**Desktop balancing robot with legs on wheels and a ball plate**

**Who and why**
- University control labs and hobbyists want a robot that balances on two wheeled legs while it keeps a steel ball centred on a touch-sensitive plate.
- We sell through robotics dealers, who need owners to do their own repairs.

**Targets**
- Volume: 100 a year.
- Payload: one 25 mm steel ball, 65 g.
- Footprint: at most 215 x 170 mm.
- Height: at most 170 mm raised and 95 mm crouched, with at least 55 mm of travel.
- Mass: at most 600 g without the ball.
- Speed: 1.5 m/s on a level floor.
- Recovers from a 15 degree lean.
- Survives 20 N from a hand on the plate's edge and a 15 N landing on one wheel.
- Runs 30 minutes on a charge, and charges overnight from USB-C.
- Settles without damage when switched off.

**Must fit**
- Our stock four-wire touch panel: 183 x 141 x 1.4 mm, with a 5.5 mm ribbon.
- The radio receiver our customers own: 28 x 36 x 14 mm, pins at 2.54 mm.
- A 7.4 V rechargeable pack with a UN 38.3 report, so that dealers can ship it.

**Environment and service**
- Dry rooms, 10 to 35 °C.
- Battery, panel and drives can be changed with hand tools.

**Cost**
- Parts and materials: at most €220 a robot.
- Tooling: at most €2,000 for the whole product.

**Shop and suppliers**
- We have a lathe, a small mill, a laser cutter, resin and filament printers, presses and a soldering bench. Suppliers offer sheet metal, castings, plastic and rubber moulding, circuit boards and catalogue parts.

## Design

**What the legs and wheels must do**

At the limits the robot and ball weigh 0.665 kg, or 6.5 N: 3.3 N on each wheel. To catch a 15 degree lean the wheels must push 0.665 x 9.81 x tan 15° = 1.75 N, which is 0.017 N m each on a 19 mm radius. A speed of 1.5 m/s on that radius is 754 rpm.

The ball needs the plate tilted both ways. Unequal legs give roll. Pitch moves the mass centre, so each leg must also shift its wheel fore and aft. A single swing arm fails here: it ties the wheel's place fore and aft to its height, so neither can be set alone.

**Five bars instead of a hip and a knee motor**

A leg with one motor at the hip and one at the knee would do both motions. For 55 mm of travel from a 36 mm crouch it needs two links of about 46 mm. Crouched, the knee stands √(46² − 18²) = 42 mm out, and its motor alone holds 3.3 N x 42 mm = 0.14 N m. That is over the 0.13 N m steady rating of a 15 g servo.

A five-bar leg keeps both servos in the body and shares the load. I take hips 55 mm apart, upper links of 35 mm and lower links of 72 mm. From plumb to level the hips move the axle from 101.5 to 35.7 mm below them. The steepest point is near 60 degrees, where the leg shortens 54 mm per radian, so each hip holds 3.3 x 54 / 2 = 89 N mm. On one wheel this doubles to 0.18 N m, which is for short moments only; stall is 0.4 N m.

**Where the wheel sits across the body**

A tyre outside all the links would have its middle 84 mm from the robot's centre, some 30 mm beyond the servo's output. A 15 N landing would then bend the output with 0.45 N m. I put the tyre's middle at 52.5 mm instead, inside the 51.2 to 56.3 mm where the output runs in its case.

The links take three planes: motor link at 53.5 to 59.5 mm, upper links at 60 to 66, plain link at 66.5 to 72.5. The motor link's arm clears the body's side by 2 mm, then bridges over the tyre to a motor plate inboard. The plain link closes the loop outboard, so the wheel is held on both sides.

**Direct drive for balance**

Small gearmotors have backlash just where a balancing robot keeps reversing. A 2208 gimbal motor of 220 rpm/V drives each wheel directly. At 754 rpm it makes 3.4 V, and 0.8 A for its rated 0.03 N m takes another 3.1 V, so 7.4 V is enough. An angle sensor on the motor plate reads a magnet on the shaft.

**Pivots that clamp no plastic**

Each knee is a 4 mm binding post, pressed into the lower link and running in a flanged bush in the upper link. Its screw seats on the barrel and leaves 0.2 mm of end play. At the axle, two 3 x 7 x 3 flanged bearings sit ring to ring in the plain link. An M3 screw clamps their inner rings against a steel sleeve in the hub.

**Holding four servos in a printed box**

A hip's 0.4 N m over lug holes 30 mm apart is 13 N on each lug. The lower lug has two M2 screws into square nuts. The upper one enters a slot in the roof, where two crush ribs grip it 0.1 mm tight. The shell therefore lifts once four screws and the receiver's plug are out, with no servo screws to undo.

The battery stands on edge along the front wall and the receiver is taped to the rear one, so they partly balance each other. A wall parts each front servo from the pack. The pocket lets the pack swell from 16 to 17.8 mm.

**A frame around the given panel**

The panel fixes the plate's size. A rim of 188 x 152 mm holds it on foam tape, on four arms 8 wide and 4 thick. With 20 N on the front edge, two arms take 10 N each at 34.5 mm from the narrow section: 345 / (8 x 4² / 6) = 16 MPa, well inside what PETG takes along its layers. A corner push can put 20 x 142 / 96 = 30 N on one arm, or 48 MPa, close to its strength, so the arms must be wider. A clamp on a lug keeps a pull at the panel's end of the ribbon away from its socket.

**Printing, and one mould**

€2,000 of tooling won't pay for injection moulds for nine structural shapes, so these are filament prints. The controller is to hold the motors to 35 K over the room, or 70 °C on a warm day. PLA softens below that; PETG does not. Links are printed solid and flat, so that bending runs along the layers, and their pivot holes are reamed. The motor link has to stand on its plate, which puts the bridge's layers across the load. Two ribs brace that root.

Tyres need real grip, so the tooling money goes into one compression mould for natural rubber. Servos, motors, bearings and posts are catalogue parts, which also suits dealers' spares. Circuit boards of four designs are made outside.

**Power and wires**

A two-cell 900 mAh pack feeds the wheel drivers directly and the servos through a 5 V, 5 A supply. A small charger board gives the pack 0.3 A from USB-C and balances its cells. At 6.5 V the robot crouches, and 5 seconds later the supply is cut.

Seven wires go to each wheel. They hang in a loop round the rear knee, except the left encoder's ground wire, which hangs apart. All are tied to the base and to the motor link, so none of their plugs takes a pull. The panel's lead has a service loop, which lets the shell lift while still connected.

**Building and opening it**

The feet are screwed to the base first, as the front servos cover their screws. Servos, main board and battery go into the base from above. The frame is screwed to the shell, the panel lead is plugged in, and the shell is lowered and screwed from below. Only then are the servo screws tightened. Each leg is built on the bench and pushed onto its two splines. Wheel plugs go in through the open base; panel, ribbon clamp and receiver come last.

**Check against the brief**

- Volume: not shown; nothing needs a larger run than 100, but the printer hours for 1,400 parts a year have to be added up.
- Ball: the payload is carried; centring is to be tested. I estimate that a ball above 0.12 m/s would roll over a rim 1.1 mm high, and a 20 mm gap at the ribbon would let slower balls off too. A steel ball that drops off a desk can hurt a foot, so the rim stands 10 mm over the panel, about all that the crouched height allows, and its gap at the ribbon is 7 mm, into which the ball sinks by half a millimetre. The rim is still below the ball's middle, so a fast ball may climb it. It is to be tried with a ball that rolls freely at a 21 degree lean, as the crouched robot tips that far onto its feet when its supply is cut. From the far edge it reaches √(10/7 x 9.81 x 0.117 x sin 21°) = 0.77 m/s, which I estimate climbs the rim, so that must rise 2.5 mm and the body lose 1.1 mm.
- Footprint: met, 193 x 152 mm with the ribbon lug; the bumpers may add 22 x 18 mm in all.
- Height and travel: met, 159.4 mm raised, 93.6 mm crouched, 66 mm of travel.
- Mass: estimated at 572 g, of which the rim's height takes some 28 g and the feet 4 g. That leaves 28 g for the bumpers, wider arms, higher rim and motor guards; to be weighed with them.
- Speed: met by calculation, 1.76 m/s at the motor's rated 883 rpm.
- Lean: 0.017 N m needed against 0.03; recovery to be tested.
- Hand on the edge: missed until the robot has bumpers and wider arms. By calculation the arms see 16 MPa for the front edge, and up to 48 for a corner; the frame's screws, the roof under them, the legs and a push on a short end are to be tested. The robot itself tips: 20 N x 76 mm is 1.5 N m, against 0.09 from both wheels. That fall must break nothing, so the rim, the knees and the receiver need rubber bumpers and the robot a tipping test each way, raised and crouched.
- Landing: 15 N asks 15 x 54 / 2 = 0.4 N m of each hip, which is stall, and more in skewed poses. The leg then gives way. The bridge is the tightest section: I estimate 14 MPa against 17 across the layers with both hips stalled. The notches at its slot may use up that margin, so the root has to be worked out with them. To be tested.
- Running time: four hips at 0.3 A and 5 V take 6 W. With about 4 W for the rest, 6.7 Wh lasts 40 minutes; to be tested.
- Charging: 900 / 300 is 3 hours plus the taper, so overnight is met by calculation.
- Switching off: met by calculation from a crouch, to be tested. A slack leg folds to about 100 degrees, where its tyre rests in a saddle under the base, before the servo's own stop. Without feet the robot would then tip over, forward onto its knees or backward onto the receiver and its plug. So the base stands on three nylon spacers of 30 mm, two in front and one behind. Crouched, they end 6.3 mm below the axle and 37 mm out, so at a 15 degree lean they clear the floor by 19 - 6.3 x cos 15° - 37 x sin 15° = 3.3 mm. They touch at 21 degrees, and I estimate that the mass centre sinks 35 x (1 - cos 21°) = 2 mm on the way. With slack legs the robot rests on them at 12 degrees, its mass centre 30 x sin 12° = 6 mm past the axle and well short of the feet. The switch and the 6.5 V cut let the controller crouch first, but a timer cuts the supply 5 seconds later even if the controller hangs. If it hangs while raised, the robot falls over; that stays open until it has bumpers.
- Panel and receiver: met in size, with a recess of 184 x 142 mm, a 7 mm ribbon slot and the receiver taped on outside. The ribbon's end, drawn with four ways at 1 mm, is to be checked on our stock. The pack is 7.4 V; its UN 38.3 report is to be confirmed with the supplier.
- Room temperature: to be tested. PETG softens near 80 °C, which leaves little margin over 70 °C at the motor, and this relies on current limits in firmware that is still to be written. If that hangs, a motor can burn a hand, so a watchdog on the main board then turns both wheel drivers off: they run only while the controller's balance loop pulses it, at least every 0.1 s. Even at 70 °C bare metal can burn a hand in about a second, so the motors need guards.
- Service: met with drivers, hex keys and cutters for the ties, if spare drives and packs come with our plugs fitted. A new panel or pack needs fresh tape.
- Cost: not costed. Printed structure, hobby servos and a single mould serve it. Parts need pricing against €220, and the mould a quote against €2,000.

One weakness remains in the hips: the servo's own output bearing carries the leg. A separate hip bearing would add width and parts, so I keep the wheel under the output instead. A sideways push on the tyre still bends it; that load has to be worked out.

Not yet in the model that follows, and needed before release:
- bumpers, whose shape and thickness have to be worked out for a fall in each pose, clear of the folding links and the harnesses
- wider frame arms, a higher rim, a lower body and motor guards

design.py (build123d, millimetres) builds the pieces and their assembly, and ends with product, the parts list, where each made piece names the folder of its shop programs. Its other words: bodies: what moves as one, the first standing still; joins: how the copies of a body hold; joints: a tree, each at 0 in the pose drawn; stops: copies that meet at the end of a range; loops: pins that close a linkage; rolls: how it runs on the floor; cables: drawn only; order: each copy with the way it comes from, and how far; show: about six seconds of the product at work; along: threaded on before the wire is fixed; carries: the load of its use; yearly: how many are made in a year; spec: the ratings, loads, sizes and flows of such a product; drives: what moves each axis; tools: tool points with their payload; balances: it walks, flies, swims or balances. Part 1 of 3:

FILE: design.py
"""Wheel-legged desktop balancing robot with a touch-panel ball plate.

x runs along the axle, y forward, z up. Each side has a five-bar leg: two hip servos in the body, two upper
links, and two lower links that meet on the axle of a directly driven wheel.
"""
import math

from build123d import *


# ---------------------------------------------------------------- legs
UPPER, LOWER = 35, 72  # link centres
HIP_Y, HIP_UP = 27.5, 12  # hips from the body's middle and above its underside
REAR_ANGLE, FRONT_ANGLE = 9, 31  # upper links, outward from plumb
HIP_SWING = 90  # the controller's range, from plumb to level, of the servo's 180
SERVO_STOP = 100  # the servo's own stop, from its centre
HORN_SET = 1  # teeth by which a link stands outward of plumb at the servo's centre, so that a slack leg meets its rest before that stop
REST = (10, 0.6)  # width and depth of the saddle under the base in which a slack leg's tyre rests, with both hips at 100
LINK_T, LINK_GAP = 6, 0.5
UPPER_W, LOWER_W = 9, 8.6
UPPER_X = 60  # inner face of the upper links
MOTOR_LINK_X = UPPER_X - LINK_GAP - LINK_T
PLAIN_X = UPPER_X + LINK_T + LINK_GAP
SLOT_W, SLOT_R = 3, 0.8
UPPER_SLOTS = ((4.5, 14), (17, 29))
TAB_FROM, TAB_TO, TAB_RUN_OUT, TAB_OUT, TAB_SLOT_AT = 15, 29.5, 32, 10, 6.8  # cable tab of the upper links
HORN_SINK_D, HORN_SINK = 6.3, 2.6
ARM_SCREW_AT = 9.5  # second screw, in the first slot, into the horn's arm
WASHER_SINK_D = 4.8
PLAIN_BOSS_D, PLAIN_SLOT = 15, (31, 42)
PLAIN_STEP_FROM, PLAIN_STEP_AT, PLAIN_STEP = 8, 26, 0.8  # the inner face is set back beside the wheel
HARNESS_SLOTS, HARNESS_SLOT_W = ((27, 38), (41, 52)), 3.6
PLATE_X, PLATE_T, PLATE_D = 28, 6, 28  # motor plate, inboard of the wheel
BRIDGE_TOP, BRIDGE_ROOM = 24.5, 20  # from the axle
BRIDGE_SLOT_L, BRIDGE_BLEND = 9, 2
ROOT_RIB_H, ROOT_RIB_L, ROOT_RIB_T = 4, 7, 2.5  # two ribs under the bridge brace it to the plate, where its slot weakens it
ANCHOR_X, ANCHOR_FLAT, TIE_PLAY = 49, 2.7, 0.2  # a bar on the bridge, to which the harness is tied behind the arm's slot
SCOOP_W, SCOOP_DEPTH = 11, 4  # the plate's rim is cut back over the encoder's test pads
SENSOR_ROOM_D, SOCKET_ROOM_W, SOCKET_ROOM_TO = 10, 7, 19
PLATE_HOLE_D = 2.9  # ISO 273 medium for the motor's M2.5 screws
LEAD_IN = 0.3

# ---------------------------------------------------------------- pivots
PRESS_GRIP, BUSH_PLAY = 0.05, 0.04  # interference in a reamed hole, and a bush's running clearance
# A knee is a binding post, pressed into the lower link, that runs in a flanged bush of the upper link. Its screw seats on the barrel's end.
POST_D, POST_L, POST_HEAD_D, POST_HEAD_H = 4, 12.7, 6.3, 1.5  # the barrel is 0.2 longer than links and flange
POST_GRIP = 0.03  # in a hole reamed 5/32 inch
POST_SCREW_L, POST_BORE = 4, 5.5  # M3; the barrel is solid where it passes from link to link
BUSH_D, BUSH_L, BUSH_FLANGE_D = 5, 6, 9.5  # the flange fills the gap between the links and takes their thrust
# The closing pivot is two flanged bearings, ring to ring, in one bore.
AXLE_BEARING, AXLE_FLANGE = (3, 7, 3), (8.1, 0.8)  # F683ZZ: bore, outside, width; the flange's diameter and width
AXLE_RING_D, SHIELD_D, SHIELD_SUNK = 4.3, 6.1, 0.2  # screw head and sleeve touch the inner ring only
FLANGE_SINK_D, FLANGE_SINK = 8.5, 1.7  # for the inboard flange, 0.1 deeper than it lies, so the rings meet first
# The stub axle is a headed sleeve, pressed through the hub's reamed bore from the rotor's side. The screw clamps the rings on its end, steel to steel.
SLEEVE_D, SLEEVE_L, SLEEVE_HEAD_D, SLEEVE_HEAD_PLAY, AXLE_SCREW_L = 5, 12, 8, 0.3, 10
AXLE_HEAD_X = PLAIN_X + LINK_T + AXLE_FLANGE[1]
SLEEVE_X = AXLE_HEAD_X - 2 * AXLE_BEARING[2] - SLEEVE_L  # the hub's shoulder, on which its head bears

# ---------------------------------------------------------------- wheels
TYRE_D, TYRE_W, TRACK = 38, 22, 105
TYRE_SIDE_D, TYRE_CROWN_W, TYRE_SHOULDER_R = 34.4, 14.4, 6
TYRE_LIP_D, TYRE_LIP_T = 30, 1.2
GROOVES, GROOVE_PITCH, GROOVE_W, GROOVE_DEPTH = 4, 4.2, 0.9, 0.6
BLOCKS, BLOCK_GAP, BLOCK_GAP_DEPTH, DIMPLE_W, DIMPLE_DEPTH = 18, 1, 1.2, 2, 1.5
HUB_D, HUB_FACE_X = 32.4, 63.5
HUB_X = (TRACK - TYRE_W) / 2 + TYRE_LIP_T
HUB_L = HUB_FACE_X - HUB_X
HUB_SINK_D, HUB_GRIP, HUB_PLAY = 4.2, 5.5, 0.3

# 2208 gimbal motor: base holes M2.5 at 16 and 19, rotor holes M2 on a circle of 12
MOTOR_D, MOTOR_L, MOTOR_BASE_T, MOTOR_END_T = 28, 19.5, 4, 3
MOTOR_RIM_T, SCALLOP_R, SCALLOP_DEPTH, MOTOR_BOARD_T = 1.2, 7, 2, 0.6
MOTOR_X = PLATE_X + PLATE_T
MOTOR_HOLES = [(r * math.cos(math.radians(a)), r * math.sin(math.radians(a))) for r, a in ((8, 45), (9.5, 135), (8, 225), (9.5, 315))]
MOTOR_TAP, ROTOR_TAP, ROTOR_CIRCLE = 3.5, 3, 12
STATOR_D, STATOR_L, STATOR_AT, COIL_END, TEETH, POLES = 22, 8, 6.5, 1.6, 12, 14
CAN_BORE, AIR_GAP, TUBE_D, SHAFT_D = 25.6, 0.3, 10, 4
MOTOR_BEARING, MOTOR_BEARINGS_AT = (4, 8, 3), (0.5, 12.5)  # MR84
MAGNET_D, MAGNET_T, MAGNET_AT = 6, 2.5, -3  # 1.25 from the sensor's face
ENCODER_T, ENCODER_SOCKET_AT = 1.2, 9.6
TEST_PADS_AT, TEST_PAD_HOLE = 11.7, 0.7  # two rows of four, either side of the sensor

# ---------------------------------------------------------------- body
BODY_L, BODY_W, BODY_H, BODY_R, BASE_T = 103, 80, 35, 3, 6
WALL, ROOF = 2, 1.6
SERVO_WALL, SERVO_WALL_FROM = 4.5, 13.5
LUG_X = BODY_L / 2 - SERVO_WALL  # the servos' lugs bear here
LUG_PLAY, WINDOW_LEAD, SLOT_LEAD = 0.1, 1, 0.5  # each side of an upper lug, and the chamfers that lead the shell over it
# Two crush ribs grip each upper lug, 0.1 tight in all, so a hip's 0.4 N m is borne by both lugs, as 13 N on each.
GRIP_RIB_D, GRIP_RIB_H, GRIP_RIB_LEAD, LUG_GRIP = 1.6, 3.2, 2, 0.05
LUG_SINK = 1.5  # the lower lugs' screws are let in, and pass the folding motor link by 1
WINDOW_Z, WINDOW_L = (22, 32), (48, 62)  # wire window in the rear wall: bottom, top
BASE_OPENING, BASE_BAY = (80, 40), (34, 71)
BASE_HOLE_AT, BASE_HOLE_D = (28, -26), 6.5
FEET, FOOT_SEAT = [(-30, 34), (30, 34), (0, -34)], (11, 10)  # clear of the motors, the motor links and the left harness; the rear foot's seat juts into the bay
FOOT_W, FOOT_L, FOOT_TAP = 5, 30, 8  # a crouched robot leans 21 degrees before they touch
SHELL_SCREWS = [(s * 45.5, t * 17) for s in (-1, 1) for t in (-1, 1)]
BOSS_D, SPIGOT_H = 7, 0.8
CORNER_POST_X = 44
SERVICE_W, SERVICE_TOP = 26.4, 16.4  # opening for switch and USB in the right wall
HARNESS, HARNESS_Y = (1.6, 3), -9.5  # a wheel's seven wires in two rows: thickness and width
TIE_TAB, TIE_KNOB, TIE_X = (6, 2), 1.5, 37.4  # length and thickness of the tab that they are tied to, and its knob
TAB_T = {-1: 2.9, 1: TIE_TAB[1]}  # the left side tab has only the encoder's ground wire to hold
CHANNEL = (2, 3.4)  # takes the wires out through the base's rail, clear of the resting tyre
REAR_TAB_AT, REAR_WINDOW = (-38.5, -34.5), (7.6, 8.8, 3.3)  # the left harness's tab: its root, and its window's length, width and room behind
TIE_W, TIE_T, TIE_HEAD = 2.5, 1, (3.6, 5, 4.7)
ROOF_PORT_X, ROOF_PORT = -40, (6, 11)

# micro servo: case 23.6 x 12.6, lug holes 30 x 7.5, spline 4.8 with 21 teeth
SERVO_L, SERVO_W, SERVO_TOP, SERVO_BOTTOM = 23.6, 12.6, 4.2, -18.5
SERVO_MID = 6  # middle of the case from the output
LUG_L, LUG_T, LUG_HOLES, LUG_HOLE_D = 33.6, 3, (30, 7.5), 2.1
SERVO_BOSS_D, SERVO_BOSS_TOP, SERVO_COVER_D, SERVO_COVER_AT = 11.6, 8.5, 5.8, 7
SERVO_COLLAR_D, SERVO_COLLAR_TOP, GEAR_PIN_D, GEAR_PIN_H = 8.6, 9.3, 3.4, 1.4
SPLINE_D, SPLINE_ROOT, SPLINE_TEETH, SPLINE_TAP = 4.8, 4.4, 21, 5
GEAR_D, GEAR_T, STOP_PIN_R, STOP_PIN_D, STOP_PIN_H = 9.2, 1.2, 3.7, 1.2, 1.5  # output gear and its stop pin
SERVO_WINDOW = (SERVO_L + 0.4, SERVO_W + 0.6)
HORN_W, HORN_REACH, HORN_T, HORN_HUB_H, HORN_POCKET, HORN_PLAY = 6.4, 12.5, 2, 3, 1.8, 0.2  # the arm passes the motor link by 0.3
HORN_X = UPPER_X + HORN_POCKET - HORN_T - HORN_HUB_H
SPLINE_GRIP = 3

BATTERY = (46, 16, 29.5)  # two-cell pack on edge
POCKET = (BATTERY[0] + 1, BATTERY[1] + 1.8)  # the pack, taped to the floor and pressed by the roof's pad, may swell by 11%
POCKET_LEAD = 0.6
BATTERY_Y, SHELF_T = BODY_W / 2 - WALL - POCKET[1] / 2, 2
SHELF_RECESS = (35, 9.6, 0.6)  # in the underside; it has a floor, which covers the pack
BATTERY_PAD, BATTERY_TAPE = (24, 8, 2), (24, 8)
RIB_T, RIB_H, RIB_L = 1.6, 6, 40  # the battery's keeper under the roof
SCREEN_X = 24.5  # a wall with air on both sides parts each front servo from the pack

# ---------------------------------------------------------------- ball plate
FRAME_L, FRAME_W, FRAME_H, FRAME_BAR, LEDGE, FRAME_INNER_R = 188, 152, 15.9, 8, 4, 5
ARM_X, ARM_END, ARM_PAD, ARM_PAD_L = 48, 31.5, 10, 10
FRAME_SCREWS = [(s * 39, t * 35) for s in (-1, 1) for t in (-1, 1)]  # from inside the shell, so the panel stays in
FOOT_FROM, ROOF_BOSS_H = 35, 1
PANEL = (183, 141, 1.4)  # 8 inch four-wire touch panel
PANEL_PLAY, TAPE_T, PAD_R = 0.5, 0.5, 0.5  # the rim stands 10 over the panel's face, to keep the ball on
END_TAPE, SIDE_TAPE = (4, 130), (160, 2.4)
RIBBON_Y, RIBBON_W, RIBBON_T, RIBBON_SAG = 3, 5.5, 0.2, 8.5
RIBBON_LUG, RIBBON_LUG_W, RIBBON_LUG_R = 5, 23, 1.5
RIBBON_SLOT_X, RIBBON_SLOT = -96.4, (2, 7)
LUG_TOP, CLAMP_T, CLAMP_PITCH = 3.2, 2.4, 16
CLAMP_RELIEF, CLAMP_RELIEF_W = 0.1, 11  # half the ribbon's thickness, so the clamp bends onto it
CLAMP_SCREW_AT = (0.2, CLAMP_PITCH / 2)  # from the ribbon's slot
CLAMP_HOLE_D = 2.4  # ISO 273 medium for its M2 screw
CLAMP_DRIVER_D = 5.6  # the rim is cut back for the screwdriver
PEG_D, PEG_L = 3, 1.2
EAR_X, EAR_FROM, EAR_TO, EAR_R = -65, -15, -3, 3  # ear of the left rear arm, for the panel board
PANEL_BOARD, PANEL_BOARD_T = (16, 12.4), 0.8  # flush with the ear's top, sockets down
PANEL_BOARD_AT = (EAR_X + PANEL_BOARD[0] / 2, RIBBON_Y + 0.4)
TONGUE_AT, TONGUE = (-58.5, -6.6), (8, 8)
SOLDER_NUT, SOLDER_NUT_PILOT, SOLDER_NUT_HOLE = (4.35, 2), (2.8, 0.7), 3  # diameter and height
FPC_X, PANEL_SOCKET_X = -61.4, -52.6

# RadioLink R12F receiver: 12 rows of three pins at 2.54
RECEIVER, RECEIVER_AT = (28, 36, 14), (-33.5, 15.5)
PIN_PITCH, PIN_ROWS, PIN_BAY, PIN_BAY_X = 2.54, 12, (9, 31.6, 8.5), 8.6
AERIAL_X, AERIAL_D, AERIAL_L = -7.5, (3.8, 2.6), 5.5
RECEIVER_TAPE, RECEIVER_TAPE_AT = (16, 23.5, 1.5), (-39.7, 18)

# ---------------------------------------------------------------- main board, all
BOARD_Z, BOARD_T = 9, 1.6
BOARD_OUTLINE = [(-27.5, -37.5), (27.5, -37.5), (27.5, -19.5), (41, -19.5), (41, -12.5), (50.5, -12.5), (50.5, 12.5), (41, 12.5), (41, 19.5), (-40, 19.5), (-40, -12.5), (-27.5, -12.5)]
BOARD_SCREWS = [(-35, 15.5), (35, 15.5), (-22, -33), (22, -33)]
BOARD_HOLE, BOARD_R = 2.7, 1
# keyed series: pitch, length over the pitches, walls before and behind the pins, height, mated height, pin, hole
SERIES = {"PicoBlade": (1.25, 3, 1.15, 2.05, 4.2, 5.7, 0.32, 0.5), "PH": (2, 3.9, 2.8, 1.7, 6, 8, 0.5, 0.75), "VH": (3.96, 3.9, 4.8, 3.7, 9.4, 16.5, 1.14, 1.7)}
SOCKET_WALL, SOCKET_FLOOR, PIN_BELOW = 0.5, 1.6, 3
SH_BODY, SH_PLUG_OUT = (6, 4.25, 2.9), 2.6
FPC_BODY, FPC_DEPTH, FPC_SLOT_Z, FPC_LATCH = (10.2, 4.6, 1.9), 3, 1, 1.2
FPC_END, FPC_NECK = (5, 0.3), 1  # standard FFC end, four ways at 1 mm, for Molex 200528: width and stiffened thickness; the tail narrows this far before the socket
RECEIVER_PIN, RECEIVER_PIN_OUT, RECEIVER_PLUG_T, RECEIVER_PLUG_L, CRIMP_W = 0.64, 6, 2.5, 14, 1.6
CONTACT_GRIP = 0.02  # of a plug's contact on its pin
SERVO_SOCKETS = [(-22, -24), *[(x, -33.5) for x in (-13.5, -4.5, 13.5, 4.5)]]  # receiver, then the four hips
SIGNAL_SOCKET, BATTERY_SOCKET, CELL_SOCKET = (-22, 15.5), (25, 13.5), (33.5, 4.5)  # panel; the pack's power, and its centre tap and thermistor
# The wheels' sockets hang under the board, where a finger reaches them through the open base: place and turn, left and right.
PHASE_SOCKETS = [((-15.5, -16.5), 180), ((26.5, -7), 90)]
ENCODER_SOCKETS = [((-23, -16.5), 180), ((26.5, -14.3), 90)]
SWITCH_AT, SWITCH, SWITCH_LEVER, SWITCH_TRAVEL = (47.5, -6), (8.6, 4.5, 4.4), (2, 4, 1.5), 2
SWITCH_PINS, SWITCH_LEGS = (2, 0.9), (4.1, 1.5)  # the pins' pitch and hole; the legs' distance from the switch's middle and hole
USB_AT = (46.8, 6)  # charges the pack and programs the controller
CHARGER, CHARGER_AT, CHARGER_ROW = (15, 19, 1), (34, -9), 8  # the charger's board stands on one row of pins, this far from its middle
HEADER_WAYS, HEADER_PITCH, HEADER_BAR, HEADER_PIN, HEADER_HOLE = 5, 2, 2, 0.5, 0.8
HEADER_AT = (CHARGER_AT[0], CHARGER_AT[1] + CHARGER_ROW)

# screws: head diameter and height, key
CAP_HEADS = {2: (3.8, 2, 1.5), 2.5: (4.5, 2.5, 2)}
PAN_HEADS = {2: (4, 1.6), 2.5: (5, 2.1), 3: (5.6, 2.4)}
HORN_SCREW_L, ARM_SCREW_L, SERVO_SCREW_L = 8, 4, 10  # M2, with captive washers
HORN_WASHER_D, WASHER_D, WASHER_T = 6, 4.5, 0.5
SUNK_HEAD = (5.6, 1.55)  # M2.5
INSERT_L = {2: 3, 2.5: 4}
INSERT_WALL = 0.5
NUT_W, NUT_T, NUT_PLAY, NUT_ROOM = 4, 1.2, 0.3, 4  # DIN 562 M2

# ---------------------------------------------------------------- the pose, in (y, z)
_rear = Vector(-HIP_Y - UPPER * math.sin(math.radians(REAR_ANGLE)), -UPPER * math.cos(math.radians(REAR_ANGLE)))
_front = Vector(HIP_Y + UPPER * math.sin(math.radians(FRONT_ANGLE)), -UPPER * math.cos(math.radians(FRONT_ANGLE)))
_span = _front - _rear
_axle = (_rear + _front) / 2 + Vector(_span.Y, -_span.X).normalized() * math.sqrt(LOWER**2 - _span.length**2 / 4)
HIP_Z = TYRE_D / 2 - _axle.Y
BODY_Z = HIP_Z - HIP_UP
FRAME_Z = BODY_Z + BODY_H
HIP = {t: (t * HIP_Y, HIP_Z) for t in (-1, 1)}
KNEE = {-1: (_rear.X, HIP_Z + _rear.Y), 1: (_front.X, HIP_Z + _front.Y)}
AXLE = (_axle.X, TYRE_D / 2)
SIDES = (-1, 1)  # left, right
CORNERS = [(s, t) for s in SIDES for t in (-1, 1)]  # side; rear or front
SERVO_CENTRE = HORN_SET * 360 / SPLINE_TEETH  # a link's angle from plumb at its servo's centre
ANCHOR_TOP = BRIDGE_TOP + TIE_PLAY + TIE_T + TIE_TAB[1]  # from the axle

UP = (Align.CENTER, Align.CENTER, Align.MIN)
DOWN = (Align.CENTER, Align.CENTER, Align.MAX)


def row(count, pitch):
    return [(k - (count - 1) / 2) * pitch for k in range(count)]


def round_edges(part, diameter):
    return [e for e in part.edges().filter_by(GeomType.CIRCLE) if abs(2 * e.radius - diameter) < 1e-4]


def mouths(part, diameter, *levels):
    return [e for e in round_edges(part, diameter) if any(abs(e.arc_center.Z - z) < 1e-4 for z in levels)]


def corners(sketch, *places):
    return [v for v in sketch.vertices() if any(math.dist((v.X, v.Y), p) < 1e-3 for p in places)]


# ================================================================ body
def make_base():
    """Open floor frame. It carries the servos' lower lugs, the board's posts, the battery's pocket, the harnesses' tabs and the tyres' rests."""
    rail, tab_y = BASE_OPENING[0] / 2, HARNESS_Y + HARNESS[0] / 2
    with BuildPart() as base:
        with BuildSketch() as plan:
            RectangleRounded(BODY_L, BODY_W, BODY_R)
            RectangleRounded(*BASE_OPENING, BODY_R, mode=Mode.SUBTRACT)
            with Locations((0, -BASE_BAY[1] / 4)):
                RectangleRounded(BASE_BAY[0], BASE_BAY[1] / 2, BODY_R, mode=Mode.SUBTRACT)
            for x, y in BOARD_SCREWS[:2]:
                with Locations((x * 1.08, y + 2)):
                    RectangleRounded(2 * BOSS_D + 1, 2 * BOSS_D - 1, BOSS_D / 2 + 1)
            with Locations((0, BATTERY_Y - POCKET[1] / 2)):  # the pocket's rear wall
                RectangleRounded(POCKET[0] + 2 * RIB_T, 2 * RIB_T, 1)
            with Locations(FEET[2]):  # the rear foot's seat
                Rectangle(*FOOT_SEAT)
            with Locations((REAR_TAB_AT[0], REAR_TAB_AT[1] - REAR_WINDOW[2])):
                RectangleRounded(*REAR_WINDOW[:2], 1.2, align=Align.MIN, mode=Mode.SUBTRACT)
            with Locations(*[(s * BASE_HOLE_AT[0], BASE_HOLE_AT[1]) for s in SIDES]):
                Circle(BASE_HOLE_D / 2, mode=Mode.SUBTRACT)
            with Locations(*[(s * (LUG_X - LUG_T / 2 - 0.15), t * HIP_Y) for s, t in CORNERS]):
                Rectangle(LUG_T + 0.3, SERVO_WINDOW[1], mode=Mode.SUBTRACT)
            with Locations(*[(s * (LUG_X - LUG_T - NUT_ROOM / 2), t * HIP_Y + y) for s, t in CORNERS for y in row(2, LUG_HOLES[1])]):
                Rectangle(NUT_ROOM, NUT_W + NUT_PLAY, mode=Mode.SUBTRACT)  # these keep the nuts from turning
        extrude(amount=BASE_T)
        for s in SIDES:  # a tab for a tie, beside the channel through each rail
            with BuildSketch():
                with Locations((s * (rail - TIE_TAB[0] / 2), tab_y)):
                    Rectangle(TIE_TAB[0], TAB_T[s], align=(Align.CENTER, Align.MIN))
                with Locations((s * (rail - TIE_TAB[0] + TIE_KNOB / 2), tab_y)):
                    Rectangle(TIE_KNOB, TAB_T[s] + TIE_KNOB, align=(Align.CENTER, Align.MIN))
            extrude(amount=HARNESS[1])
            with Locations((s * (rail + BODY_L / 2) / 2, tab_y, 0)):
                Box(BODY_L / 2 - rail, *CHANNEL, align=(Align.CENTER, Align.MAX, Align.MIN), mode=Mode.SUBTRACT)
        with Locations(REAR_TAB_AT):  # the left harness's tab
            Box(TIE_TAB[0], HARNESS[1], TIE_TAB[1], align=(Align.MIN, Align.CENTER, Align.MIN))
            with Locations((TIE_TAB[0], 0)):
                Box(TIE_KNOB, HARNESS[1], TIE_TAB[1] + TIE_KNOB, align=(Align.MAX, Align.CENTER, Align.MIN))
        Box(BODY_L, *REST, align=UP, mode=Mode.SUBTRACT)  # the tyres' saddles
        with Locations((0, BATTERY_Y, SHELF_T)):
            Box(*POCKET, BASE_T, align=UP, mode=Mode.SUBTRACT)
        with BuildSketch(Plane.XY.offset(BASE_T - POCKET_LEAD)):  # lead-in
            with Locations((0, BATTERY_Y)):
                Rectangle(*POCKET)
        extrude(amount=POCKET_LEAD, taper=-45, mode=Mode.SUBTRACT)
        with Locations((0, BODY_W / 2 - WALL, 0)):
            Box(*SHELF_RECESS, align=(Align.CENTER, Align.MAX, Align.MIN), mode=Mode.SUBTRACT)
        with Locations(*[(x, y, BASE_T) for x, y in BOARD_SCREWS]):
            Cylinder(BOSS_D / 2, BOARD_Z - BASE_T, align=UP)
        with Locations(*[(x, y, BOARD_Z) for x, y in BOARD_SCREWS]):
            Hole(2.5 / 2 + INSERT_WALL, INSERT_L[2.5] + 2)
        with Locations(*[Location((x, y, 0), (180, 0, 0)) for x, y in SHELL_SCREWS]):
            CounterSinkHole(2.9 / 2, SUNK_HEAD[0] / 2 + 0.2, counter_sink_angle=90)
        with Locations(*[(x, y, BASE_T) for x, y in FEET]):  # the feet's screws go in from above
            CounterSinkHole(2.9 / 2, SUNK_HEAD[0] / 2 + 0.2, counter_sink_angle=90)
        with Locations(*[(x, y, BASE_T) for x, y in SHELL_SCREWS]):  # seats of the shell's spigots
            Cone(BOSS_D / 2 - SPIGOT_H, BOSS_D / 2, SPIGOT_H, align=DOWN, mode=Mode.SUBTRACT)
        for s, t in CORNERS:
            with Locations(*[Location((s * BODY_L / 2, t * HIP_Y + y, HIP_UP + SERVO_MID - LUG_HOLES[0] / 2), (0, 90 * s, 0)) for y in row(2, LUG_HOLES[1])]):
                CounterBoreHole(2.3 / 2, WASHER_SINK_D / 2, LUG_SINK, SERVO_WALL + 1)
    return base.part


def make_shell():
    """Cap of the body. It is lowered over the servos and grips their upper lugs in its roof."""
    inside, lintel = BODY_H - ROOF, HIP_UP + SERVO_MID + SERVO_WINDOW[0] / 2
    outer, inner = LUG_X + LUG_PLAY, LUG_X - LUG_T - LUG_PLAY
    funnel = [(outer + WINDOW_LEAD, lintel), (outer, lintel + WINDOW_LEAD), (outer, BODY_H), (inner, BODY_H), (inner, inside + SLOT_LEAD), (inner - SLOT_LEAD, inside), (inner - SLOT_LEAD, lintel)]
    keeper, front = BATTERY_Y - POCKET[1] / 2, BODY_W / 2 - WALL
    with BuildPart() as shell:
        with BuildSketch(Plane.XY.offset(BASE_T)):
            RectangleRounded(BODY_L, BODY_W, BODY_R)
        extrude(amount=BODY_H - BASE_T)
        with BuildSketch():
            Rectangle(2 * outer, 2 * HIP_Y + SERVO_WINDOW[1])
            RectangleRounded(2 * CORNER_POST_X, BODY_W - 2 * WALL, 1)
            Rectangle(BODY_L - 2 * WALL, 2 * SERVO_WALL_FROM)
            with Locations(*SHELL_SCREWS):
                Circle(BOSS_D / 2, mode=Mode.SUBTRACT)
            with Locations(*[(math.copysign(BODY_L / 2, x), y) for x, y in SHELL_SCREWS]):
                Rectangle(BODY_L - 2 * SHELL_SCREWS[-1][0], BOSS_D, mode=Mode.SUBTRACT)
        extrude(amount=inside, mode=Mode.SUBTRACT)
        with Locations(*[(x, y, BASE_T) for x, y in SHELL_SCREWS]):
            Cone(BOSS_D / 2 - SPIGOT_H - 0.2, BOSS_D / 2 - 0.2, SPIGOT_H, align=DOWN)
        with Locations(*[(x, y, BASE_T - SPIGOT_H) for x, y in SHELL_SCREWS]):
            Cylinder(2.5 / 2 + INSERT_WALL, INSERT_L[2.5] + 2, align=UP, mode=Mode.SUBTRACT)
        with BuildSketch(Plane.YZ):  # the battery's keeper, with its lead-in
            Polygon((keeper, inside), (keeper - RIB_T, inside), (keeper - RIB_T, inside - RIB_H), (keeper - POCKET_LEAD, inside - RIB_H), (keeper, inside - RIB_H / 2), align=None)
        extrude(amount=RIB_L / 2, both=True)
        with BuildSketch(Plane.YZ):  # and the front wall's
            Polygon((front, BASE_T), (front + POCKET_LEAD, BASE_T), (front, BASE_T + RIB_H / 2), align=None)
        extrude(amount=POCKET[0] / 2, both=True, mode=Mode.SUBTRACT)
        with Locations(*[(s * (SCREEN_X + RIB_T / 2), BODY_W / 2 - WALL, inside) for s in SIDES]):
            Box(RIB_T, BODY_W / 2 - WALL - HIP_Y + SERVO_W / 2, inside - BASE_T - 0.4, align=(Align.CENTER, Align.MAX, Align.MAX))
        for s, t in CORNERS:
            with Locations((s * BODY_L / 2, t * HIP_Y, HIP_UP + SERVO_MID)):
                Box(2 * SERVO_WALL + 1, SERVO_WINDOW[1], SERVO_WINDOW[0], mode=Mode.SUBTRACT)
            with BuildSketch(Plane.XZ.offset(-t * HIP_Y)):  # the upper lug's slot and its lead-ins
                Polygon(*[(s * x, z) for x, z in funnel[::s]], align=None)
            extrude(amount=SERVO_WINDOW[1] / 2, both=True, mode=Mode.SUBTRACT)
            with Locations(*[Location((s * BODY_L / 2, t * HIP_Y + y, HIP_UP + SERVO_MID + LUG_HOLES[0] / 2), (0, 90 * s, 0)) for y in row(2, LUG_HOLES[1])]):
                Hole(2 / 2, SERVO_WALL + 0.5)  # spare holes over the upper lug
            with Locations(*[(s * (LUG_X - LUG_T / 2), t * HIP_Y + y, BODY_H - GRIP_RIB_H) for y in row(2, SERVO_W + GRIP_RIB_D - 2 * LUG_GRIP)]):  # crush ribs
                Cylinder(GRIP_RIB_D / 2, GRIP_RIB_H, align=UP)
                Cone(GRIP_RIB_D / 4, GRIP_RIB_D / 2, GRIP_RIB_LEAD, align=DOWN)
        with BuildSketch(Plane.XZ.offset(BODY_W / 2)) as window:
            Polygon((-WINDOW_L[0] / 2, WINDOW_Z[0]), (WINDOW_L[0] / 2, WINDOW_Z[0]), (WINDOW_L[1] / 2, WINDOW_Z[1]), (-WINDOW_L[1] / 2, WINDOW_Z[1]), align=None)
            fillet(window.vertices(), 1)
        extrude(amount=-WALL, mode=Mode.SUBTRACT)
        with Locations((BODY_L / 2, 0, 0)):
            Box(2 * WALL + 1, SERVICE_W, SERVICE_TOP, align=UP, mode=Mode.SUBTRACT)
        with BuildSketch(Plane.XY.offset(inside)):
            with Locations((ROOF_PORT_X, RIBBON_Y)):
                RectangleRounded(*ROOF_PORT, 1.5)
        extrude(amount=ROOF, mode=Mode.SUBTRACT)
        with Locations(*[(x, y, inside) for x, y in FRAME_SCREWS]):
            Cylinder(BOSS_D / 2, ROOF_BOSS_H, align=DOWN)
        with Locations(*[(x, y, BODY_H) for x, y in FRAME_SCREWS]):
            Hole(2.9 / 2, ROOF + ROOF_BOSS_H)
    return shell.part


def make_frame():
    """Rim and ledge for the touch panel, on four arms that reach the body's corners."""
    inner_y = FRAME_W / 2 - FRAME_BAR
    lug_ends = [RIBBON_Y + y for y in row(2, RIBBON_LUG_W)]
    arm_side = -ARM_X - FRAME_BAR / 2
    with BuildPart() as frame:
        with BuildSketch() as plan:
            Rectangle(FRAME_L, FRAME_W)
            RectangleRounded(FRAME_L - 2 * FRAME_BAR, 2 * inner_y, FRAME_INNER_R, mode=Mode.SUBTRACT)
            for s, t in CORNERS:
                with Locations((s * ARM_X, t * (inner_y + ARM_END + ARM_PAD_L) / 2)):
                    Rectangle(FRAME_BAR, inner_y - ARM_END - ARM_PAD_L + 2)
                with Locations((s * ARM_X, t * (ARM_END + ARM_PAD_L / 2))):
                    RectangleRounded(ARM_PAD, ARM_PAD_L, 0.9)
                with Locations((s * (ARM_X + FOOT_FROM) / 2, t * (ARM_END + BODY_W / 2) / 2)):  # foot on the roof
                    RectangleRounded(ARM_X - FOOT_FROM, BODY_W / 2 - ARM_END, 0.9)
            fillet(corners(plan, *[(s * ARM_X + x, t * inner_y) for s, t in CORNERS for x in row(2, FRAME_BAR)]), 2)
            with Locations((-ARM_X, (EAR_TO - ARM_END) / 2)):
                Rectangle(FRAME_BAR, ARM_END + EAR_TO)
            with Locations((EAR_X, EAR_FROM)):
                Rectangle(arm_side - EAR_X, EAR_TO - EAR_FROM, align=Align.MIN)
            fillet(corners(plan, (EAR_X, EAR_FROM), (arm_side, EAR_FROM)), EAR_R)
            with Locations((-FRAME_L / 2, RIBBON_Y)):
                RectangleRounded(2 * RIBBON_LUG, RIBBON_LUG_W, RIBBON_LUG_R)
            fillet(corners(plan, *[(-FRAME_L / 2, y) for y in lug_ends]), RIBBON_LUG_R)
            with Locations((RIBBON_SLOT_X, RIBBON_Y)):
                RectangleRounded(*RIBBON_SLOT, 0.5, mode=Mode.SUBTRACT)
        extrude(amount=LEDGE)
        with BuildSketch(Plane.XY.offset(LEDGE)):
            Rectangle(FRAME_L, FRAME_W)
            Rectangle(PANEL[0] + 2 * PANEL_PLAY, PANEL[1] + 2 * PANEL_PLAY, mode=Mode.SUBTRACT)
            with Locations((-FRAME_L / 2, RIBBON_Y)):
                Rectangle(FRAME_BAR, RIBBON_SLOT[1], mode=Mode.SUBTRACT)
        extrude(amount=FRAME_H - LEDGE)
        with Locations(*[(x, y, LEDGE) for x, y in FRAME_SCREWS]):
            Hole(2.5 / 2 + INSERT_WALL)
        with Locations((*TONGUE_AT, LEDGE)):  # rebate for the panel board, and the seat of its nut
            Box(TONGUE[0] + 0.4, TONGUE[1] + 0.4, PANEL_BOARD_T, align=DOWN, mode=Mode.SUBTRACT)
            CounterBoreHole(2.3 / 2, SOLDER_NUT[0] / 2 + 0.2, PANEL_BOARD_T + SOLDER_NUT[1])
        with Locations((-FRAME_L / 2, RIBBON_Y, LUG_TOP)):  # the clamp's seat, and the ribbon's way down to it
            Box(RIBBON_LUG, RIBBON_LUG_W + 2 * RIBBON_LUG_R, LEDGE, align=(Align.MAX, Align.CENTER, Align.MIN), mode=Mode.SUBTRACT)
            Box((FRAME_L - PANEL[0]) / 2, RIBBON_SLOT[1], LEDGE, align=(Align.MIN, Align.CENTER, Align.MIN), mode=Mode.SUBTRACT)
        with Locations((RIBBON_SLOT_X + CLAMP_SCREW_AT[0], RIBBON_Y + CLAMP_SCREW_AT[1], LUG_TOP)):
            Hole(2 / 2 + INSERT_WALL)
            Cylinder(CLAMP_DRIVER_D / 2, FRAME_H, align=UP, mode=Mode.SUBTRACT)
        with Locations((RIBBON_SLOT_X, RIBBON_Y - CLAMP_PITCH / 2, LUG_TOP)):
            Hole(PEG_D / 2 + 0.1, PEG_L + 0.4)
    return frame.part


def make_ribbon_clamp():
    """Origin over the ribbon's slot. A peg locates one end, a screw holds the other."""
    width = RIBBON_LUG - 0.2
    with BuildPart() as clamp:
        with BuildSketch():
            with Locations((-FRAME_L / 2 - RIBBON_LUG + width / 2 - RIBBON_SLOT_X, 0)):
                RectangleRounded(width, RIBBON_LUG_W, RIBBON_LUG_R)
        extrude(amount=CLAMP_T)
        Box(2 * width, CLAMP_RELIEF_W, CLAMP_RELIEF, align=UP, mode=Mode.SUBTRACT)
        with Locations((0, -CLAMP_PITCH / 2, 0)):
            Cylinder(PEG_D / 2, PEG_L, align=DOWN)
        chamfer(mouths(clamp, PEG_D, -PEG_L), LEAD_IN)
        with Locations((*CLAMP_SCREW_AT, CLAMP_T)):
            Hole(CLAMP_HOLE_D / 2)
    return clamp.part


def make_pad(length, width, thickness):
    with BuildPart() as pad:
        with BuildSketch():
            RectangleRounded(length, width, PAD_R)
        extrude(amount=thickness)
    return pad.part


def make_end_tape():
    return make_pad(*END_TAPE, TAPE_T)


def make_side_tape():
    return make_pad(*SIDE_TAPE, TAPE_T)


def make_receiver_tape():
    return make_pad(*RECEIVER_TAPE)


def make_battery_tape():
    return make_pad(*BATTERY_TAPE, TAPE_T)


def make_battery_pad():
    return make_pad(*BATTERY_PAD)


# ================================================================ links: x along the link, z outboard from its inner face
def make_upper_link(hand):
    """Origin on the hip. hand is the side of the cable tab."""
    edge = UPPER_W / 2
    with BuildPart() as link:
        with BuildSketch() as plan:
            with Locations((UPPER / 2, 0)):
                SlotCenterToCenter(UPPER, UPPER_W)
            tab = [(TAB_FROM, 0), (TAB_RUN_OUT, 0), (TAB_RUN_OUT, hand * edge), (TAB_TO, hand * TAB_OUT), (TAB_FROM, hand * TAB_OUT)]
            Polygon(*tab[::hand], align=None)
            fillet(corners(plan, *tab[3:]), 1.5)
            fillet(corners(plan, (TAB_FROM, hand * edge), tab[2]), 1)
            start, end = UPPER_SLOTS[1]
            with Locations(((start + end) / 2, 0)):
                RectangleRounded(end - start, SLOT_W, SLOT_R, mode=Mode.SUBTRACT)
            with Locations(((start + end) / 2 - 0.5, hand * TAB_SLOT_AT)):
                RectangleRounded(end - start - 0.5, SLOT_W, SLOT_R, mode=Mode.SUBTRACT)
        extrude(amount=LINK_T)
        with BuildSketch():  # the horn keys into this pocket
            with Locations((HORN_REACH / 2, 0)):
                SlotCenterToCenter(HORN_REACH, HORN_W + HORN_PLAY)
        extrude(amount=HORN_POCKET, mode=Mode.SUBTRACT)
        chamfer(link.faces().sort_by(Axis.Z)[0].inner_wires().sort_by(Axis.X)[0].edges(), LEAD_IN)
        with BuildSketch(Plane.XY.offset(LINK_T)):  # the first slot has a floor, over the horn
            start, end = UPPER_SLOTS[0]
            with Locations(((start + end) / 2, 0)):
                RectangleRounded(end - start, SLOT_W, SLOT_R)
        extrude(amount=-HORN_SINK, mode=Mode.SUBTRACT)
        for x, sink in ((0, HORN_SINK_D), (ARM_SCREW_AT, WASHER_SINK_D)):
            with Locations((x, 0, LINK_T)):
                CounterBoreHole(2.2 / 2, sink / 2, HORN_SINK)
        with Locations((UPPER, 0, LINK_T)):
            Hole(BUSH_D / 2)
        chamfer(mouths(link, BUSH_D, 0, LINK_T), LEAD_IN)
    return link.part


def make_upper_link_a():
    return make_upper_link(1)


def make_upper_link_b():
    return make_upper_link(-1)


def make_plain_link():
    """Origin on the axle. It runs outboard of the wheel and closes the loop."""
    seat, eye = AXLE_BEARING[1] - PRESS_GRIP, POST_D - POST_GRIP
    with BuildPart() as link:
        with BuildSketch() as plan:
            with Locations((LOWER / 2, 0)):
                SlotCenterToCenter(LOWER, LOWER_W)
            Circle(PLAIN_BOSS_D / 2)
            fillet([v for v in plan.vertices() if 0 < v.X < PLAIN_BOSS_D and abs(abs(v.Y) - LOWER_W / 2) < 1e-3], 4)
            with Locations((sum(PLAIN_SLOT) / 2, 0)):
                RectangleRounded(PLAIN_SLOT[1] - PLAIN_SLOT[0], SLOT_W, SLOT_R, mode=Mode.SUBTRACT)
        extrude(amount=LINK_T)
        with Locations(Location((0, 0, 0), (180, 0, 0))):
            CounterBoreHole(seat / 2, FLANGE_SINK_D / 2, FLANGE_SINK)
        with Locations((LOWER, 0, LINK_T)):
            Hole(eye / 2)
        chamfer(mouths(link, seat, FLANGE_SINK, LINK_T) + mouths(link, eye, 0), LEAD_IN)
        with BuildSketch():
            Rectangle(PLAIN_STEP_AT, PLAIN_BOSS_D, align=(Align.MIN, Align.CENTER))
            Circle(PLAIN_STEP_FROM, mode=Mode.SUBTRACT)
        extrude(amount=PLAIN_STEP, mode=Mode.SUBTRACT)
    return link.part


def make_motor_link():
    """Origin on the axle, on the encoder's side of the motor plate. The arm bridges the tyre to reach the plate."""
    arm_z, tie_z, eye = MOTOR_LINK_X - PLATE_X, ANCHOR_X - PLATE_X, POST_D - POST_GRIP
    corner = Vector(BRIDGE_TOP, LOWER_W / 2)
    touch = math.atan2(corner.Y, corner.X) + math.acos(PLATE_D / 2 / corner.length)
    flank = (PLATE_D / 2 * math.cos(touch), PLATE_D / 2 * math.sin(touch))
    wedge = [(flank[0], -flank[1]), (BRIDGE_TOP, -LOWER_W / 2), (BRIDGE_TOP, LOWER_W / 2), flank]
    with BuildPart() as link:
        with BuildSketch():  # motor plate
            Circle(PLATE_D / 2)
            Polygon(*wedge, align=None)
        extrude(amount=PLATE_T)
        with BuildSketch():  # bridge
            Polygon(*wedge, align=None)
            Circle(BRIDGE_ROOM, mode=Mode.SUBTRACT)
        extrude(amount=arm_z + LINK_T)
        with BuildSketch(Plane.XY.offset(arm_z)):  # arm
            Rectangle(LOWER, LOWER_W, align=(Align.MIN, Align.CENTER))
            Circle(BRIDGE_ROOM, mode=Mode.SUBTRACT)
            with Locations((LOWER, 0)):
                Circle(LOWER_W / 2)
            for start, end in HARNESS_SLOTS:
                with Locations(((start + end) / 2, 0)):
                    RectangleRounded(end - start, HARNESS_SLOT_W, SLOT_R, mode=Mode.SUBTRACT)
        extrude(amount=LINK_T)
        with Locations((LOWER, 0, arm_z + LINK_T)):
            Hole(eye / 2)
        chamfer(mouths(link, eye, arm_z + LINK_T), LEAD_IN)
        with BuildSketch(Plane.XZ):  # gusset between arm and bridge
            Polygon((BRIDGE_TOP, arm_z - BRIDGE_BLEND), (BRIDGE_TOP + BRIDGE_BLEND, arm_z), (BRIDGE_TOP, arm_z), align=None)
        extrude(amount=LOWER_W / 2, both=True)
        for way in (-1, 1):
            with BuildSketch(Plane.XZ.offset(way * SOCKET_ROOM_W / 2)):  # root ribs, either side of the wires
                Polygon((BRIDGE_ROOM - ROOT_RIB_H, PLATE_T), (BRIDGE_ROOM, PLATE_T), (BRIDGE_ROOM, PLATE_T + ROOT_RIB_L), align=None)
            extrude(amount=way * ROOT_RIB_T)
        with BuildSketch(Plane.XZ):  # the tie's anchor, and its tunnel
            Polygon((BRIDGE_TOP, arm_z), (BRIDGE_TOP, tie_z - ANCHOR_FLAT - ANCHOR_TOP + BRIDGE_TOP), (ANCHOR_TOP, tie_z - ANCHOR_FLAT), (ANCHOR_TOP, arm_z), align=None)
            with Locations((BRIDGE_TOP, tie_z)):
                Rectangle(TIE_T + TIE_PLAY, TIE_W + 2 * TIE_PLAY, align=(Align.MIN, Align.CENTER), mode=Mode.SUBTRACT)
        extrude(amount=HARNESS[1] / 2, both=True)
        with BuildSketch(Plane.YZ):  # scoops
            for way in (-1, 1):
                Polygon(*[(way * (PLATE_D / 2 - SCOOP_DEPTH), 0), (way * PLATE_D / 2, 0), (way * PLATE_D / 2, SCOOP_DEPTH)][::way], align=None)
        extrude(amount=SCOOP_W / 2, both=True, mode=Mode.SUBTRACT)
        with BuildSketch(Plane.YZ.offset(BRIDGE_TOP)):
            with Locations((0, PLATE_T + BRIDGE_SLOT_L / 2)):
                RectangleRounded(HARNESS_SLOT_W, BRIDGE_SLOT_L, SLOT_R)
        extrude(amount=BRIDGE_ROOM - BRIDGE_TOP - 1, mode=Mode.SUBTRACT)
        with BuildSketch():  # room for the sensor, its socket and its plug
            Circle(SENSOR_ROOM_D / 2)
            RectangleRounded(SOCKET_ROOM_TO, SOCKET_ROOM_W, SLOT_R, align=(Align.MIN, Align.CENTER))
            with Locations(*MOTOR_HOLES):
                Circle(PLATE_HOLE_D / 2)
        extrude(amount=PLATE_T, mode=Mode.SUBTRACT)
    return link.part


# ================================================================ wheels: z outboard
def make_hub():
    """A cup over the rotor, open inboard."""
    floor, shoulder, bore = MOTOR_X + MOTOR_L - HUB_X, SLEEVE_X - HUB_X, SLEEVE_D - POST_GRIP
    with BuildPart() as hub:
        Cylinder(HUB_D / 2, HUB_L, align=UP)
        chamfer(mouths(hub, HUB_D, HUB_L), 0.5)
        Cylinder((MOTOR_D + HUB_PLAY) / 2, floor, align=UP, mode=Mode.SUBTRACT)
        chamfer(mouths(hub, MOTOR_D + HUB_PLAY, 0) + mouths(hub, HUB_D, 0), LEAD_IN)
        with Locations(Location((0, 0, floor), (180, 0, 0))):
            CounterBoreHole(bore / 2, (SLEEVE_HEAD_D + SLEEVE_HEAD_PLAY) / 2, shoulder - floor)
        with Locations((0, 0, HUB_L)):
            with PolarLocations(ROTOR_CIRCLE / 2, 2):
                CounterBoreHole(2.3 / 2, HUB_SINK_D / 2, HUB_L - floor - HUB_GRIP)
        chamfer(mouths(hub, bore, shoulder, HUB_L), LEAD_IN)
    return hub.part


def make_tyre():
    """Origin in the middle. The lip on the inboard side stops against the hub's rim."""
    half, crown = TYRE_W / 2, TYRE_CROWN_W / 2
    with BuildPart() as tyre:
        with BuildSketch(Plane.XZ):
            with BuildLine():
                Polyline((TYRE_SIDE_D / 2, half), (HUB_D / 2, half), (HUB_D / 2, TYRE_LIP_T - half), (TYRE_LIP_D / 2, TYRE_LIP_T - half), (TYRE_LIP_D / 2, -half), (TYRE_SIDE_D / 2, -half))
                RadiusArc((TYRE_SIDE_D / 2, -half), (TYRE_D / 2, -crown), -TYRE_SHOULDER_R)
                Line((TYRE_D / 2, -crown), (TYRE_D / 2, crown))
                RadiusArc((TYRE_D / 2, crown), (TYRE_SIDE_D / 2, half), -TYRE_SHOULDER_R)
            make_face()
            with Locations(*[(TYRE_D / 2, z) for z in row(GROOVES, GROOVE_PITCH)]):
                SlotOverall(2 * GROOVE_DEPTH, GROOVE_W, mode=Mode.SUBTRACT)
        revolve(axis=Axis.Z)
        for way in (-1, 1):
            with BuildSketch(Plane.XY.offset(way * (crown + 0.3))):  # gaps between the shoulder blocks
                with PolarLocations(TYRE_D / 2, BLOCKS):
                    Rectangle(2 * BLOCK_GAP_DEPTH, BLOCK_GAP)
            extrude(amount=way * half, mode=Mode.SUBTRACT)
            with BuildSketch(Plane.XY.offset(way * (crown + 1.6))):  # a dimple in each block
                with PolarLocations(TYRE_D / 2, BLOCKS, 180 / BLOCKS):
                    SlotOverall(2 * DIMPLE_DEPTH, DIMPLE_W)
            extrude(amount=way * half, mode=Mode.SUBTRACT)
    return tyre.part


# ================================================================ boards, bare
def socket_pins(series, count, at, turn=0):
    return [(at[0], at[1] + u) if turn == 90 else (at[0] + u, at[1]) for u in row(count, SERIES[series][0])]


def header_pins(at):
    return [(at[0] + x, at[1]) for x in row(HEADER_WAYS, HEADER_PITCH)]


BOARD_SOCKETS = [*[("PH", 3, at, 0) for at in SERVO_SOCKETS], ("PH", 4, SIGNAL_SOCKET, 0), ("VH", 2, BATTERY_SOCKET, 0), ("PH", 2, CELL_SOCKET, 0),
                 *[("PicoBlade", 3, *place) for place in PHASE_SOCKETS], *[("PicoBlade", 4, *place) for place in ENCODER_SOCKETS]]


def make_main_board():
    with BuildPart() as board:
        with BuildSketch() as plan:
            Polygon(*BOARD_OUTLINE, align=None)
            fillet(plan.vertices(), BOARD_R)
            with Locations(*BOARD_SCREWS):
                Circle(BOARD_HOLE / 2, mode=Mode.SUBTRACT)
            for series, count, at, turn in BOARD_SOCKETS:
                with Locations(*socket_pins(series, count, at, turn)):
                    Circle(SERIES[series][7] / 2, mode=Mode.SUBTRACT)
            with Locations(*header_pins(HEADER_AT)):
                Circle(HEADER_HOLE / 2, mode=Mode.SUBTRACT)
            with Locations(*[(SWITCH_AT[0], SWITCH_AT[1] + k) for k in row(3, SWITCH_PINS[0])]):
                Circle(SWITCH_PINS[1] / 2, mode=Mode.SUBTRACT)
            with Locations(*[(SWITCH_AT[0], SWITCH_AT[1] + k) for k in row(2, 2 * SWITCH_LEGS[0])]):
                Circle(SWITCH_LEGS[1] / 2, mode=Mode.SUBTRACT)
        extrude(amount=BOARD_T)
    return board.part

def make_charger_board():
    with BuildPart() as board:
        with BuildSketch():
            RectangleRounded(*CHARGER[:2], BOARD_R)
            with Locations(*header_pins((0, CHARGER_ROW))):
                Circle(HEADER_HOLE / 2, mode=Mode.SUBTRACT)
        extrude(amount=CHARGER[2])
    return board.part


TEST_PADS = [(x, y) for y in row(2, 2 * TEST_PADS_AT) for x in row(4, PIN_PITCH)]


def make_encoder_board():
    with BuildPart() as board:
        with BuildSketch():
            Circle(PLATE_D / 2)
            with Locations(*MOTOR_HOLES):
                Circle(BOARD_HOLE / 2, mode=Mode.SUBTRACT)
            with Locations(*TEST_PADS):
                Circle(TEST_PAD_HOLE / 2, mode=Mode.SUBTRACT)
        extrude(amount=ENCODER_T)
    return board.part


def make_panel_board():
    """Origin in the middle of its main field; a tongue lies in the frame's rebate. It is fitted face down."""
    with BuildPart() as board:
        with BuildSketch() as plan:
            Rectangle(*PANEL_BOARD)
            with Locations((TONGUE_AT[0] - PANEL_BOARD_AT[0], PANEL_BOARD_AT[1] - TONGUE_AT[1])):
                Rectangle(*TONGUE)
                Circle(SOLDER_NUT_HOLE / 2, mode=Mode.SUBTRACT)
            fillet(plan.faces()[0].outer_wire().vertices(), 0.5)
        extrude(amount=PANEL_BOARD_T)
    return board.part


# ================================================================ bought: servo. Origin on the output's axis, on the lugs' outer face
def spline_points(play=0.0):
    radii = (SPLINE_D / 2 + play, SPLINE_ROOT / 2 + play)
    return [(radii[k % 2] * math.cos(math.pi * k / SPLINE_TEETH), radii[k % 2] * math.sin(math.pi * k / SPLINE_TEETH)) for k in range(2 * SPLINE_TEETH)]


LUG_SCREWS = [(SERVO_MID + x, y) for x in row(2, LUG_HOLES[0]) for y in row(2, LUG_HOLES[1])]
SPLINE_TOP = HORN_X + SPLINE_GRIP - LUG_X


def make_servo_case():
    with BuildPart() as case:
        with BuildSketch(Plane.XY.offset(SERVO_BOTTOM)):
            with Locations((SERVO_MID, 0)):
                RectangleRounded(SERVO_L, SERVO_W, 0.6)
        extrude(amount=SERVO_TOP - SERVO_BOTTOM)
        chamfer(case.edges().group_by(Axis.Z)[-1], 0.3)
        for z in (-LUG_T - 1.5, SERVO_BOTTOM + 4):  # seams between lid, middle and floor
            with BuildSketch(Plane.XY.offset(z)):
                with Locations((SERVO_MID, 0)):
                    Rectangle(SERVO_L + 1, SERVO_W + 1)
                    Rectangle(SERVO_L - 0.5, SERVO_W - 0.5, mode=Mode.SUBTRACT)
            extrude(amount=0.25, mode=Mode.SUBTRACT)
        with BuildSketch():
            with Locations((SERVO_MID, 0)):
                RectangleRounded(LUG_L, SERVO_W, 1)
            with Locations(*LUG_SCREWS):
                Circle(LUG_HOLE_D / 2, mode=Mode.SUBTRACT)
        extrude(amount=-LUG_T)
        with BuildSketch():  # gear cover
            Circle(SERVO_BOSS_D / 2 - 0.1)
            with Locations((SERVO_COVER_AT / 2, 0)):
                SlotCenterToCenter(SERVO_COVER_AT, SERVO_COVER_D)
        extrude(amount=SERVO_BOSS_TOP)
        Cylinder(SERVO_COLLAR_D / 2, SERVO_COLLAR_TOP, align=UP)
        with Locations((SERVO_COVER_AT, 0, SERVO_BOSS_TOP)):
            Cylinder(GEAR_PIN_D / 2, GEAR_PIN_H, align=UP)
        fillet(mouths(case, GEAR_PIN_D, SERVO_BOSS_TOP + GEAR_PIN_H), 0.6)
        with Locations((0, 0, SERVO_COLLAR_TOP)):
            Hole(SPLINE_D / 2 + 0.05, SERVO_COLLAR_TOP - SERVO_TOP)
        with Locations((0, 0, SERVO_TOP)):
            Cylinder(GEAR_D / 2 + 0.1, GEAR_T + 0.2, align=UP, mode=Mode.SUBTRACT)
        with BuildSketch(Plane.XY.offset(SERVO_TOP + GEAR_T)):  # the stop pin's track
            SlotArc(Edge.make_circle(STOP_PIN_R, start_angle=180 - SERVO_STOP, end_angle=180 + SERVO_STOP), STOP_PIN_D + 0.04)
        extrude(amount=STOP_PIN_H + 0.3, mode=Mode.SUBTRACT)
    return case.part


def make_servo_output():
    with BuildPart() as output:
        with Locations((0, 0, SERVO_TOP + 0.1)):
            Cylinder(SPLINE_D / 2, SERVO_COLLAR_TOP - SERVO_TOP, align=UP)
            Cylinder(GEAR_D / 2, GEAR_T, align=UP)
            with Locations((STOP_PIN_R, 0, GEAR_T)):
                Cylinder(STOP_PIN_D / 2, STOP_PIN_H, align=UP)
        with BuildSketch(Plane.XY.offset(SERVO_COLLAR_TOP)):
            Polygon(*spline_points(-0.01), align=None)
        extrude(amount=SPLINE_TOP - SERVO_COLLAR_TOP)
        with BuildSketch(Plane.XZ):  # lead-in
            Polygon((SPLINE_ROOT / 2 - LEAD_IN, SPLINE_TOP), (SPLINE_ROOT / 2 - LEAD_IN + 1, SPLINE_TOP - 1), (SPLINE_ROOT / 2 - LEAD_IN + 1, SPLINE_TOP), align=None)
        revolve(axis=Axis.Z, mode=Mode.SUBTRACT)
        with Locations((0, 0, SPLINE_TOP)):
            Hole(2 / 2, SPLINE_TAP)
    return output.part


def make_servo_horn():
    with BuildPart() as horn:
        Cylinder(HORN_W / 2, HORN_HUB_H, align=UP)
        with BuildSketch(Plane.XY.offset(HORN_HUB_H)):
            with Locations((HORN_REACH / 2, 0)):
                SlotCenterToCenter(HORN_REACH, HORN_W)
            Circle(2.2 / 2, mode=Mode.SUBTRACT)
            with Locations((ARM_SCREW_AT, 0)):
                Circle(2 / 2, mode=Mode.SUBTRACT)
        extrude(amount=HORN_T)
        with BuildSketch():
            Polygon(*spline_points(), align=None)
        extrude(amount=SPLINE_GRIP, mode=Mode.SUBTRACT)
        Cone(SPLINE_D / 2 + LEAD_IN, SPLINE_D / 2 + LEAD_IN - 1, 1, align=UP, mode=Mode.SUBTRACT)  # lead-in
    return horn.part


# ================================================================ bought: gimbal motor. Origin on its mounting face
def make_motor_base():
    with BuildPart() as base:
        Cylinder(MOTOR_D / 2, MOTOR_BASE_T, align=UP)
        with BuildSketch(Plane.XY.offset(MOTOR_RIM_T)):
            with PolarLocations(MOTOR_D / 2 - SCALLOP_DEPTH + SCALLOP_R, 4):  # scallops; the leads leave by one
                Circle(SCALLOP_R)
        extrude(amount=MOTOR_BASE_T, mode=Mode.SUBTRACT)
        Cylinder(TUBE_D / 2, MOTOR_BEARINGS_AT[1] + MOTOR_BEARING[2], align=UP)
        with Locations(*MOTOR_HOLES):
            Cylinder(2.5 / 2, MOTOR_TAP, align=UP, mode=Mode.SUBTRACT)
        Cylinder(MOTOR_BEARING[1] / 2 - 0.6, MOTOR_L, align=UP, mode=Mode.SUBTRACT)
        Cylinder(MOTOR_BEARING[1] / 2, MOTOR_BEARINGS_AT[0] + MOTOR_BEARING[2], align=UP, mode=Mode.SUBTRACT)
        with Locations((0, 0, MOTOR_BEARINGS_AT[1])):
            Cylinder(MOTOR_BEARING[1] / 2, MOTOR_BEARING[2], align=UP, mode=Mode.SUBTRACT)
    return base.part


def make_motor_board():
    """The ring under the stator, on which the windings meet their leads."""
    return make_ring(TUBE_D, MOTOR_D - 0.4, MOTOR_BOARD_T)


def make_motor_stator():
    with BuildPart() as stator:
        with BuildSketch(Plane.XY.offset(STATOR_AT)):  # laminations
            Circle(STATOR_D / 2)
            Circle(STATOR_D / 2 - 0.8, mode=Mode.SUBTRACT)
            with PolarLocations(STATOR_D / 2, TEETH, 180 / TEETH):
                Rectangle(3, 1.2, mode=Mode.SUBTRACT)
            with PolarLocations(STATOR_D / 2 - 3, TEETH):
                Rectangle(5, 1.6)
            Circle(TUBE_D / 2 + 1.2)
            Circle(TUBE_D / 2, mode=Mode.SUBTRACT)
        extrude(amount=STATOR_L)
        with BuildSketch(Plane.XY.offset(STATOR_AT - COIL_END)):  # a coil on each tooth
            with PolarLocations(STATOR_D / 2 - 2.7, TEETH):
                RectangleRounded(3.4, 3.2, 0.6)
        extrude(amount=STATOR_L + 2 * COIL_END)
    return stator.part


def make_motor_rotor():
    with BuildPart() as rotor:
        with Locations((0, 0, MOTOR_BASE_T + 1)):
            Cylinder(MOTOR_D / 2, MOTOR_L - MOTOR_BASE_T - 1, align=UP)
        chamfer(mouths(rotor, MOTOR_D, MOTOR_L), 0.5)
        Cylinder(CAN_BORE / 2, MOTOR_L - MOTOR_END_T, align=UP, mode=Mode.SUBTRACT)
        with Locations((0, 0, MAGNET_AT + MAGNET_T)):
            Cylinder(SHAFT_D / 2, MOTOR_L - 1, align=UP)
        with Locations((0, 0, MOTOR_L)):
            with PolarLocations(ROTOR_CIRCLE / 2, 4):
                Hole(2 / 2, ROTOR_TAP)
    return rotor.part


def make_motor_magnets():
    bore = STATOR_D + 2 * AIR_GAP
    with BuildPart() as magnets:
        with BuildSketch(Plane.XY.offset(STATOR_AT)):
            Circle(CAN_BORE / 2)
            Circle(bore / 2, mode=Mode.SUBTRACT)
            with PolarLocations(bore / 2, POLES):
                Rectangle(2.2, 1, mode=Mode.SUBTRACT)
        extrude(amount=STATOR_L)
    return magnets.part


def make_encoder_magnet():
    with BuildPart() as magnet:
        Cylinder(MAGNET_D / 2, MAGNET_T, align=UP)
        chamfer(magnet.edges().filter_by(GeomType.CIRCLE), 0.15)
    return magnet.part
